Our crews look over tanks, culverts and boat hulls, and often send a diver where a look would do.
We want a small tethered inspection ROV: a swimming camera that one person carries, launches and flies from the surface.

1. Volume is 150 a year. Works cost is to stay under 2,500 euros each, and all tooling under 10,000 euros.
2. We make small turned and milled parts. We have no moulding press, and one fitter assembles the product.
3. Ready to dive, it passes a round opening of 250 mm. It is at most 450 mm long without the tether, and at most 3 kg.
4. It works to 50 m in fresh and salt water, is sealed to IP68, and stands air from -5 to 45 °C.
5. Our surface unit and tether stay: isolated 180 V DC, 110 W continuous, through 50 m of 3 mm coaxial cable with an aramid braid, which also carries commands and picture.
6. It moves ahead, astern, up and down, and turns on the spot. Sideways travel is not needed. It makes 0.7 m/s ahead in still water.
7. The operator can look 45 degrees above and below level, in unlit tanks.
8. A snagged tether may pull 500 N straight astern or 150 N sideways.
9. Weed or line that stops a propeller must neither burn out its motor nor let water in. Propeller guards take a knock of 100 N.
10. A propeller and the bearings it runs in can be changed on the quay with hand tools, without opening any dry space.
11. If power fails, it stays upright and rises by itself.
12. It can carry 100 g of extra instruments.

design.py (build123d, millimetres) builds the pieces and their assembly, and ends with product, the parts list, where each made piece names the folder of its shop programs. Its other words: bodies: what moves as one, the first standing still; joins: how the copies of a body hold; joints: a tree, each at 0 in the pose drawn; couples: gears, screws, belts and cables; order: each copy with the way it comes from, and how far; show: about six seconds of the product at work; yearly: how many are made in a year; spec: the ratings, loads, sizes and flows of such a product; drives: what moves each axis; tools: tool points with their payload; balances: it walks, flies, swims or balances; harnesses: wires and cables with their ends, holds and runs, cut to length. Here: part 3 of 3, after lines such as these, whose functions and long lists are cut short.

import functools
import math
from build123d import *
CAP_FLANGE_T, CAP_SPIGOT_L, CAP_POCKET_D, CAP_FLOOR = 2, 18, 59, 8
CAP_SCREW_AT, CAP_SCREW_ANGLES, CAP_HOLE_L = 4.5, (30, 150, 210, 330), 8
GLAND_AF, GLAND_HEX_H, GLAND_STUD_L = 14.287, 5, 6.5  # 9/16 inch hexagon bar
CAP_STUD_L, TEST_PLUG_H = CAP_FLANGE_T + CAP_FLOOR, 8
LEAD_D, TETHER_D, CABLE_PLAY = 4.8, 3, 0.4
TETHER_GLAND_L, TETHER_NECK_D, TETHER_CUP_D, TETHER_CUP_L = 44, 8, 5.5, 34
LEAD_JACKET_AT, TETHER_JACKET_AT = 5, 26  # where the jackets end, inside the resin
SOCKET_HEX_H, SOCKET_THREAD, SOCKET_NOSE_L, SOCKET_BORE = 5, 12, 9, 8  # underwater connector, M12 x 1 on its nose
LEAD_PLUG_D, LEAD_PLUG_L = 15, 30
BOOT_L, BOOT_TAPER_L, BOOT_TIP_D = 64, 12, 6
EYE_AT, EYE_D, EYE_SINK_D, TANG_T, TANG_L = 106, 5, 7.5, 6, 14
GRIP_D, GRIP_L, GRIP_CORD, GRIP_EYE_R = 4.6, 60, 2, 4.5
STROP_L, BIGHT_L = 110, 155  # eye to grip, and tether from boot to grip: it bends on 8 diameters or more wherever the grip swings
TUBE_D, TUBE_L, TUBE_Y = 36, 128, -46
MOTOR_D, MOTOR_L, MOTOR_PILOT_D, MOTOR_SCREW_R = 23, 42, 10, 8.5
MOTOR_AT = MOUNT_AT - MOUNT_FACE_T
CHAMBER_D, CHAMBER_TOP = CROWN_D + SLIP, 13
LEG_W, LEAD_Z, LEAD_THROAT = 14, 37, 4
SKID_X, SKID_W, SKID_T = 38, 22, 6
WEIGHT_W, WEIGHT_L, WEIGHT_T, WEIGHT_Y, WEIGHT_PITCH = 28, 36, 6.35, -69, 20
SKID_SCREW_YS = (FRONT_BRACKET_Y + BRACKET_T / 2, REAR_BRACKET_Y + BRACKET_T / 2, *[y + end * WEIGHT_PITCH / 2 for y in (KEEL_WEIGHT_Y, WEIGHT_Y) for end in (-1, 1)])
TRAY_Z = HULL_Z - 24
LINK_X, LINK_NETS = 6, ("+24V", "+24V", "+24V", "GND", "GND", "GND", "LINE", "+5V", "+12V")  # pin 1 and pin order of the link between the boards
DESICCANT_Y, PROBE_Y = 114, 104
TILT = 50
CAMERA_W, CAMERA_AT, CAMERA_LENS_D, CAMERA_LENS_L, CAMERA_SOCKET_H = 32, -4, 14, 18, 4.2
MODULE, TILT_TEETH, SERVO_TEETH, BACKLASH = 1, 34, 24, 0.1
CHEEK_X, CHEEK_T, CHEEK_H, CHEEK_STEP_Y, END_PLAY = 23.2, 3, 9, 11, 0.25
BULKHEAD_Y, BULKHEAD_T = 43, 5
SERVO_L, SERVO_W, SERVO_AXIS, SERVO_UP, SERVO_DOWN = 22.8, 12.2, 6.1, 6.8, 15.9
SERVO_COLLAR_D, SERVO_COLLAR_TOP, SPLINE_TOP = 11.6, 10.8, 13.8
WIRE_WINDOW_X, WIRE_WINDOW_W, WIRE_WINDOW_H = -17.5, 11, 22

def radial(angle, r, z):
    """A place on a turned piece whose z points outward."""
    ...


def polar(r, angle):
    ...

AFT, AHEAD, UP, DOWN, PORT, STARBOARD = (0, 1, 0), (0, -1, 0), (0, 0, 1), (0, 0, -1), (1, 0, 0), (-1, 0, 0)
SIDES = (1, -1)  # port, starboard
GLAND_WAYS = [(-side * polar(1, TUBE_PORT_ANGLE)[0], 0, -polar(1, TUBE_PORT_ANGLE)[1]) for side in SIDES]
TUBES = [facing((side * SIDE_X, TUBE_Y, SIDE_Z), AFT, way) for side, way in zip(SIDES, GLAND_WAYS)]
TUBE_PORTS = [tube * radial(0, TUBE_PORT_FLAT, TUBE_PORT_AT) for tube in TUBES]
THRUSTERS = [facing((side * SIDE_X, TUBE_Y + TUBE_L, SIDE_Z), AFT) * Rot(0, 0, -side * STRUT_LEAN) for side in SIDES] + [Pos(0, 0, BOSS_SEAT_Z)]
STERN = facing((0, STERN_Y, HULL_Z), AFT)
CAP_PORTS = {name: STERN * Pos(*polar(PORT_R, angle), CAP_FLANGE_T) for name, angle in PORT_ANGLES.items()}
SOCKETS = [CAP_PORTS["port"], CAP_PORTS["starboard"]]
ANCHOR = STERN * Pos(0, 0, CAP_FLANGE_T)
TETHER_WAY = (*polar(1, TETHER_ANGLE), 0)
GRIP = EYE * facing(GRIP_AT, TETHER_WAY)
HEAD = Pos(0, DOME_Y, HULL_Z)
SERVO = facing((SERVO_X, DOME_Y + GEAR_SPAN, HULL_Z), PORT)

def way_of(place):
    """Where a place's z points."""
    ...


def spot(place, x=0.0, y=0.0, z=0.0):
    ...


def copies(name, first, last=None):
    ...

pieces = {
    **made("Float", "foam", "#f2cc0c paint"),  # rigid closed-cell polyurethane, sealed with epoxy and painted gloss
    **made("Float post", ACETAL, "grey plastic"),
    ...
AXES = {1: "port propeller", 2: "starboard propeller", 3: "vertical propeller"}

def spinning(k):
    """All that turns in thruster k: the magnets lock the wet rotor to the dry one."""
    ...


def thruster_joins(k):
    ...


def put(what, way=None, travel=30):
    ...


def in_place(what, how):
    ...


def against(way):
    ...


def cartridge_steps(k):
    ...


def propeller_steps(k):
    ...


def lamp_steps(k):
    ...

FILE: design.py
order = [
    put("Hull-1"), put("Motor boss-1", UP),
    put("Front bracket-1", AFT, 170), put("Key screw-1", DOWN), put("Rear bracket-1", AFT, 110),
    put(copies("Side tube", 1, 2), AHEAD, 150), put(copies("Clamp washer", 1, 4), UP), put(copies("Clamp spring", 1, 4), UP), put(copies("Clamp screw", 1, 4), UP, 40),
    put("Float post-1", UP), put(copies("Post screw", 1, 2), AFT),
    *[put(f"{name}-{k}", way, 12) for k, way in enumerate(GLAND_WAYS, 1) for name in ("Port O-ring", "Gland")], in_place(copies("Gland potting", 1, 2), "poured"),
    {"group": "cradle", "steps": [
        put("Camera cradle-1"), put("Pivot insert-1", STARBOARD), put("Camera-1", AHEAD), put(copies("Cradle screw", 1, 4), AHEAD),
        put("Tilt gear-1", PORT), put(copies("Tilt gear screw", 1, 2), PORT)]},
    {"group": "camera head", "steps": [
        put("Camera frame-1"), put(["Servo case-1", "Servo output-1"], AHEAD, 50), put(copies("Servo screw", 1, 2), PORT),
        {"put": ["Servo gear-1"], "path": [[3, 0, 0], [0, 0, 40]]}, put("Servo gear screw-1", PORT),
        put("@cradle", AHEAD, 40), put("Pivot screw-1", PORT), put("Pivot screw-2", STARBOARD), put("Frame O-ring-1", AFT, 40)]},
    *[step for k in AXES for step in cartridge_steps(k) + propeller_steps(k)],
    put("@camera head", AHEAD, 90),
    {"group": "electronics", "steps": [
        put("Rear cap-1"), put(copies("Cap O-ring", 1, 2), AHEAD), put(copies("Port O-ring", 3, 7), AFT),
        put("Tether gland-1", AFT), put(copies("Lead socket", 1, 2), AFT), put("Depth sensor-1", AFT), put("Tether anchor-1", AFT), put("Anchor screw-1", DOWN),
        put("Tray-1", AHEAD), put(copies("Tray screw", 1, 2), AHEAD), put("Converter-1", UP, 40), put(copies("Tray screw", 3, 6), DOWN),
        put(copies("Lower standoff", 1, 4), UP), put(copies("Tray screw", 7, 10), DOWN), put("Power board-1", UP, 40), put(copies("Upper standoff", 1, 4), UP),
        in_place("Tether potting-1", "poured"), put("Tether boot-1", AFT), put("Tether sleeve-1", AFT, 80), in_place("Tether grip-1", "tied"),
        put("Control board-1", UP, 40), put(copies("Board screw", 1, 4), UP), put("Leak probe-1", DOWN), put("Desiccant bag-1", PORT, 50)]},
    put("@electronics", AFT, 140),
    *[put(f"Cap screw-{k}", way_of(STERN * radial(a, 0, 0)), 12) for k, a in enumerate(CAP_SCREW_ANGLES, 1)], put(copies("Lead plug", 1, 2), AFT, 12),
    *lamp_steps(1), *lamp_steps(2),
    put("Dome O-ring-1", AHEAD, 50), put("Dome-1", AHEAD, 50), put("Dome collar-1", AHEAD, 60), put("Test plug-1", AFT),
    put(copies("Skid", 1, 2), DOWN), put(copies("Skid screw", 1, 4), DOWN),
    put("Trim plate-1", PORT), put("Trim plate-2", STARBOARD), put(["Trim weight-1", "Trim weight-3"], PORT), put(["Trim weight-2", "Trim weight-4"], STARBOARD),
    put(copies("Skid screw", 5, 8), DOWN), put(copies("Trim screw", 1, 4), DOWN),
    put("Float-1", UP, 60), put("Float spacer-1", UP), put("Float cushion-1", UP), put("Float washer-1", UP), put("Float screw-1", UP, 40),
]

# Wiring but for the tether. The tether's 180 V passes a 1.25 A fuse to the isolated converter; only two Y2 capacitors, for the line signal, bridge its barrier.
# Its 24 V passes a 5 A fuse to three DRV8251A bridges, one to a thruster. They limit at the motors' rated 1.1 A (1.8 A for under a second), and report the current,
# so that the controller cuts a fouled thruster. The 24 V also feeds the lamps, through a 0.5 A fuse each; regulators make 12 V for the camera,
# 5 V for the servo and 3.3 V for the controller. The surface unit's supply is isolated too, and watches for leakage, so the hull carries no earth.

def socket(ref, board="Control board-1"):
    return {"board": board, "ref": ref}


def straight(start, end, size, *wires):
    """Wires (net, colour, amps) from pin 1 to pin 1, and so on."""
    return [[net, f"{start}.{pin}", f"{end}.{pin}", f"{size} {colour}", amps] for pin, (net, colour, amps) in enumerate(wires, 1)]


def side_harnesses(k, name, net, ref):
    """From the control board to a socket in the rear cap, and from its plug into a side tube."""
    side, cap_port, tube_port = SIDES[k - 1], SOCKETS[k - 1], TUBE_PORTS[k - 1]
    cores = [(f"{net}_A", "white", 1.1), (f"{net}_B", "grey", 1.1), (f"{net}_LAMP", "red", 0.12), ("LAMP_RETURN", "black", 0.12)]

    def coil(r, ys):  # slack that lets a motor or lamp be soldered outside its tube
        return [spot(TUBES[k - 1], *polar(r, side * (180 + 90 * n)), y - TUBE_Y) for n, y in enumerate(ys)]

    return [{"name": f"{name} lead", "after": "Board screw-4",
             "ends": {"board": {**socket(ref), "fitted_in_place": True, "keyed": "each plug reaches only the socket on its own side"},
                      "cap": {"on": f"Lead socket-{k}", "by": "lead", "at": spot(cap_port, z=-CAP_STUD_L), "out": AHEAD, "row": PORT}},
             "runs": [["cap", 20, "board"]],
             "wires": straight("board", "cap", "AWG24 silicone", *cores)},
            {"name": f"{name} unit", "after": f"Gland-{k}",
             "ends": {"plug": {"on": f"Lead socket-{k}", "drawn": f"Lead plug-{k}", "by": "mould", "at": spot(cap_port, z=SOCKET_HEX_H + LEAD_PLUG_L), "out": AFT},
                      "jacket": {"on": f"Gland potting-{k}", "by": "strip", "at": spot(tube_port, z=LEAD_JACKET_AT), "along": against(way_of(tube_port))},
                      "motor": {"on": f"Motor stator-{k}", "by": "solder", "at": spot(THRUSTERS[k - 1], z=MOTOR_AT - MOTOR_L), "out": AHEAD, "row": PORT, "pitch": 5},
                      "lamp": {**socket("J1", f"Lamp board-{k}"), "out": AFT}},
             "holds": {"rear leg": {"by": "Rear bracket-1", "at": [side * SKID_X, SKID_SCREW_YS[1], LEAD_Z], "along": AHEAD},
                       "front leg": {"by": "Front bracket-1", "at": [side * SKID_X, SKID_SCREW_YS[0], LEAD_Z], "along": AHEAD},
                       "tube": {"by": f"Gland potting-{k}", "at": spot(tube_port), "along": against(way_of(tube_port))}},
             "runs": [["plug", 168, [side * 28, 198, 54], [side * SKID_X, 170, LEAD_Z], "rear leg", 56, "front leg", 53, "jacket", 5, "tube"],
                      ["tube", 147, *coil(10, range(-8, 20, 3)), "motor"], ["tube", 72, *coil(8, (-24, -30, -32, -33)), "lamp"]],
             "cables": [{"kind": "4x0.22 PUR cable black", "d": LEAD_D, "from": "plug", "to": "jacket",
                         "cores": [[core, str(pin), str(pin), colour, amps] for pin, (core, colour, amps) in enumerate(cores, 1)]}],
             "wires": [[f"{net}_A", "jacket.1", "motor.1", "0.22 mm2 white", 1.1], [f"{net}_B", "jacket.2", "motor.2", "0.22 mm2 grey", 1.1],
                       [f"{net}_LAMP>+24V", "jacket.3", "lamp.1", "0.22 mm2 red", 0.12], ["LAMP_RETURN", "jacket.4", "lamp.2", "0.22 mm2 black", 0.12]]}]


harnesses = [
    {"name": "Tether", "after": "Upper standoff-4",  # 50 m of coaxial cable with an aramid braid; only its end is laid. The grip takes the pull, and the bight behind it stays slack.
     "ends": {"surface": {"by": "open", "at": spot(GRIP, z=GRIP_L + 10), "out": against(TETHER_WAY)},
              "jacket": {"on": "Tether potting-1", "by": "strip", "at": spot(CAP_PORTS["tether"], z=TETHER_JACKET_AT), "along": AHEAD},
              "board": {**socket("J1", "Power board-1"), "fitted_in_place": True}},
     "holds": {"grip": {"by": "Tether grip-1", "at": spot(GRIP, z=4), "along": against(TETHER_WAY)},
               "boot": {"by": "Tether boot-1", "at": spot(CAP_PORTS["tether"], z=TETHER_GLAND_L + BOOT_L - 4), "along": AHEAD},
               "gland": {"at": spot(CAP_PORTS["tether"], z=GLAND_HEX_H), "along": AHEAD}},
     "runs": [["surface", 66, "grip", BIGHT_L + 8, [40, 312, 32], [8, 302, 36], [-2, 282, 66], "boot", 78, "jacket", 21, "gland"],
              {"via": ["gland", 59, [-3, 124, 78], [-8, 124, 67], "board"], "cover": "sleeve"}],
     "cables": [{"kind": "coax yellow", "d": TETHER_D, "from": "surface", "to": "jacket", "amps": 0.7,
                 "cores": [["TETHER", "1", "1", "red", 0.7], ["RETURN", "2", "2", "black", 0.7]]}],
     "wires": [["TETHER", "jacket.1", "board.3", "AWG24 PTFE red", 0.7], ["RETURN", "jacket.2", "board.1", "AWG24 PTFE black", 0.7]]},

    {"name": "Board link", "after": "Board screw-4",
     "ends": {"power": socket("J2", "Power board-1"), "control": socket("J1")},
     "runs": [["power", 24, "control"]],
     "wires": straight("power", "control", "AWG24 silicone",
                       *zip([net.replace("+24V", "LINK>+24V") for net in LINK_NETS],
                            ("red", "red", "red", "black", "black", "black", "white", "orange", "yellow"), (1.25, 1.25, 1.25, 1.35, 1.35, 1.35, 0.02, 0.3, 0.1)))},
    # The camera head's and the vertical motor's leads are slack enough to be unplugged with the rear cap drawn 60 mm out.
    {"name": "Camera head", "after": "Pivot screw-2",
     "ends": {"board": socket("J5"),
              "camera": {"on": "Camera-1", "by": "JST GH 3", "at": spot(HEAD, y=CAMERA_AT + CAMERA_SOCKET_H), "out": AFT, "row": PORT},
              "servo": {"on": "Servo case-1", "by": "lead", "at": spot(SERVO, x=SERVO_AXIS, z=4 - SERVO_DOWN), "out": UP, "row": AFT}},  # crimped anew
     "holds": {"cheek": {"tie": "Camera frame-1", "at": spot(HEAD, -CHEEK_X - 1.5, 31), "along": AFT}},
     "runs": [["camera", 45, "cheek"], ["servo", 50, [-12, -62, 72], [-22, -64, 62], "cheek"],
              {"via": ["cheek", 245, spot(HEAD, WIRE_WINDOW_X - 2, BULKHEAD_Y, 2), [-20, -24, 45], [-22, 5, 45], [-23, -12, 62], [-20, 8, 76], [-15, 60, 80], [-8, 96, 84], "board"],
               "cover": "braid"}],
     "wires": straight("board", "camera", "AWG30 silicone", ("+12V", "red", 0.1), ("GND", "black", 0.1), ("VIDEO", "yellow", 0.02))
     + [["GND", "board.4", "servo.1", "AWG28 brown", 0.3], ["+5V", "board.5", "servo.2", "AWG28 red", 0.3], ["SERVO", "board.6", "servo.3", "AWG28 orange", 0.01]]},
    {"name": "Vertical motor", "after": "Barrier cup-3",  # soldered on the bench; its plug goes down through the boss
     "ends": {"board": socket("J4"),
              "motor": {"on": "Motor stator-3", "by": "solder", "at": spot(THRUSTERS[2], y=-7, z=MOTOR_AT - MOTOR_L - 1.4), "out": AHEAD, "row": PORT, "pitch": 5}},
     "runs": [{"via": ["board", 215, [8, 92, 85], [14, 60, 81], [17, 24, 80], [22, -4, 68], [17, -24, 52], [4, -24, 35], "motor"], "cover": "twisted"}],
     "wires": straight("board", "motor", "AWG24 silicone", ("VERT_A", "white", 1.1), ("VERT_B", "grey", 1.1))},
    {"name": "Depth sensor", "after": "Desiccant bag-1",
     "ends": {"board": socket("J6"),
              "sensor": {"on": "Depth sensor-1", "by": "lead", "at": spot(CAP_PORTS["sensor"], z=-CAP_FLANGE_T - CAP_FLOOR), "out": AHEAD, "row": UP}},
     "runs": [["sensor", 42, [20, 123, 54], [10, 124, 65], "board"]],
     "wires": straight("board", "sensor", "AWG28", ("+3V3", "red", 0.01), ("SCL", "green", 0.01), ("SDA", "white", 0.01), ("GND", "black", 0.01))},
    {"name": "Leak probe", "after": "Desiccant bag-1",
     "ends": {"board": socket("J7"), "probe": {"on": "Leak probe-1", "by": "lead", "at": [0, PROBE_Y + 6, TRAY_Z - 2.5], "out": AFT, "row": PORT}},
     "runs": [["probe", 85, [-10, 117, 32], [-18.5, 118, 37], [-20, 120, 50], [-13, 124, 66], "board"]],
     "wires": straight("board", "probe", "AWG28", ("LEAK", "blue", 0.01), ("GND", "black", 0.01))},
    *side_harnesses(1, "Port", "PORT", "J2"),
    *side_harnesses(2, "Starboard", "STBD", "J3"),
]

product = {
    "name": "Small tethered underwater inspection ROV",
    "yearly": 150,
    "pieces": pieces,
    "bodies": {
        "hull": ["Hull-1"],
        **{name: spinning(k) for k, name in AXES.items()},
        "camera": ["Camera cradle-1", "Pivot insert-1", "Camera-1", "Tilt gear-1", *copies("Cradle screw", 1, 4), *copies("Tilt gear screw", 1, 2), *copies("Pivot screw", 1, 2)],
        "servo output": ["Servo output-1", "Servo gear-1", "Servo gear screw-1"],
    },
    "joins": [
        ["Motor boss-1", "Hull-1", "weld"],  # TIG, all round
        ["Hull-1", "Rear bracket-1", "clamp"], *[[tube, holder, "clamp"] for tube in copies("Side tube", 1, 2) for holder in ("Front bracket-1", "Rear bracket-1")],
        *[join for k in AXES for join in thruster_joins(k)],
        *[[f"Gland potting-{k}", f"Gland-{k}", "glue"] for k in (1, 2)], ["Tether grip-1", "Tether anchor-1", "linked"],
        ["Tether potting-1", "Tether gland-1", "glue"], ["Tether sleeve-1", "Tether gland-1", "glue"], ["Tether boot-1", "Tether sleeve-1", "glue"],
        *[[f"Lamp grommet-{k}", f"Heat plug-{k}", "glue"] for k in (1, 2)],
        ["Desiccant bag-1", "Tray-1", "glue"], ["Leak probe-1", "Tray-1", "glue"], ["Converter-1", "Power board-1", "solder"],
        ["Pivot insert-1", "Camera cradle-1", "press"], ["Servo gear-1", "Servo output-1", "press"],
    ],
    "joints": [
        *[{"name": name, "type": "hinge", "on": "hull", "moves": name, "at": spot(THRUSTERS[k - 1], z=CHAMBER_TOP), "axis": way_of(THRUSTERS[k - 1])} for k, name in AXES.items()],
        {"name": "camera tilt", "type": "hinge", "on": "hull", "moves": "camera", "at": spot(HEAD), "axis": PORT, "range": [-TILT, TILT]},
        {"name": "tilt servo", "type": "hinge", "on": "hull", "moves": "servo output", "at": spot(SERVO, z=SERVO_COLLAR_TOP), "axis": PORT},
    ],
    "couples": [{"follows": "tilt servo", "drive": "camera tilt", "ratio": -TILT_TEETH / SERVO_TEETH, "between": ["Servo gear-1", "Tilt gear-1"]}],
    "drives": [
        *[{"joint": name, "by": [f"Motor stator-{k}", f"Motor rotor-{k}"], "rated": 0.03, "peak": 0.05, "speed": 30000} for k, name in AXES.items()],  # the coupling slips at 0.1 N m
        {"joint": "camera tilt", "by": ["Servo case-1", "Servo output-1"], "rated": 0.07, "peak": 0.2, "speed": 60},
    ],
    "tools": [{"on": "Skid-1", "at": [SKID_X, WEIGHT_Y, SKID_T], "payload_kg": 0.1}],  # shared by both skids, on the trim weights' screws and in their place
    "balances": True,  # it swims
    "harnesses": harnesses,
    "order": order,
    "show": [
        {"light": True, "seconds": 0.5},
        {"move": {"vertical propeller": -1080, "camera tilt": TILT}, "seconds": 1.5},
        {"move": {"port propeller": -1440, "starboard propeller": 1440, "vertical propeller": -1440, "camera tilt": -TILT}, "seconds": 2.5},
        {"move": {"port propeller": -2160, "starboard propeller": 720, "vertical propeller": -720, "camera tilt": 0}, "seconds": 1.5},
    ],
    "spec": {"grams": 2000, "depth_m": 50, "volts": 180, "watts": 110, "ip": 68, "rpm": 5000, "use": "underwater, fresh and salt water", "celsius": [-5, 45],
             "loads": [{"on": "Tether anchor-1", "newtons": newtons, "way": way, "at": spot(ANCHOR, z=EYE_AT)} for newtons, way in ((500, AFT), (150, PORT))]},  # a snagged tether
}
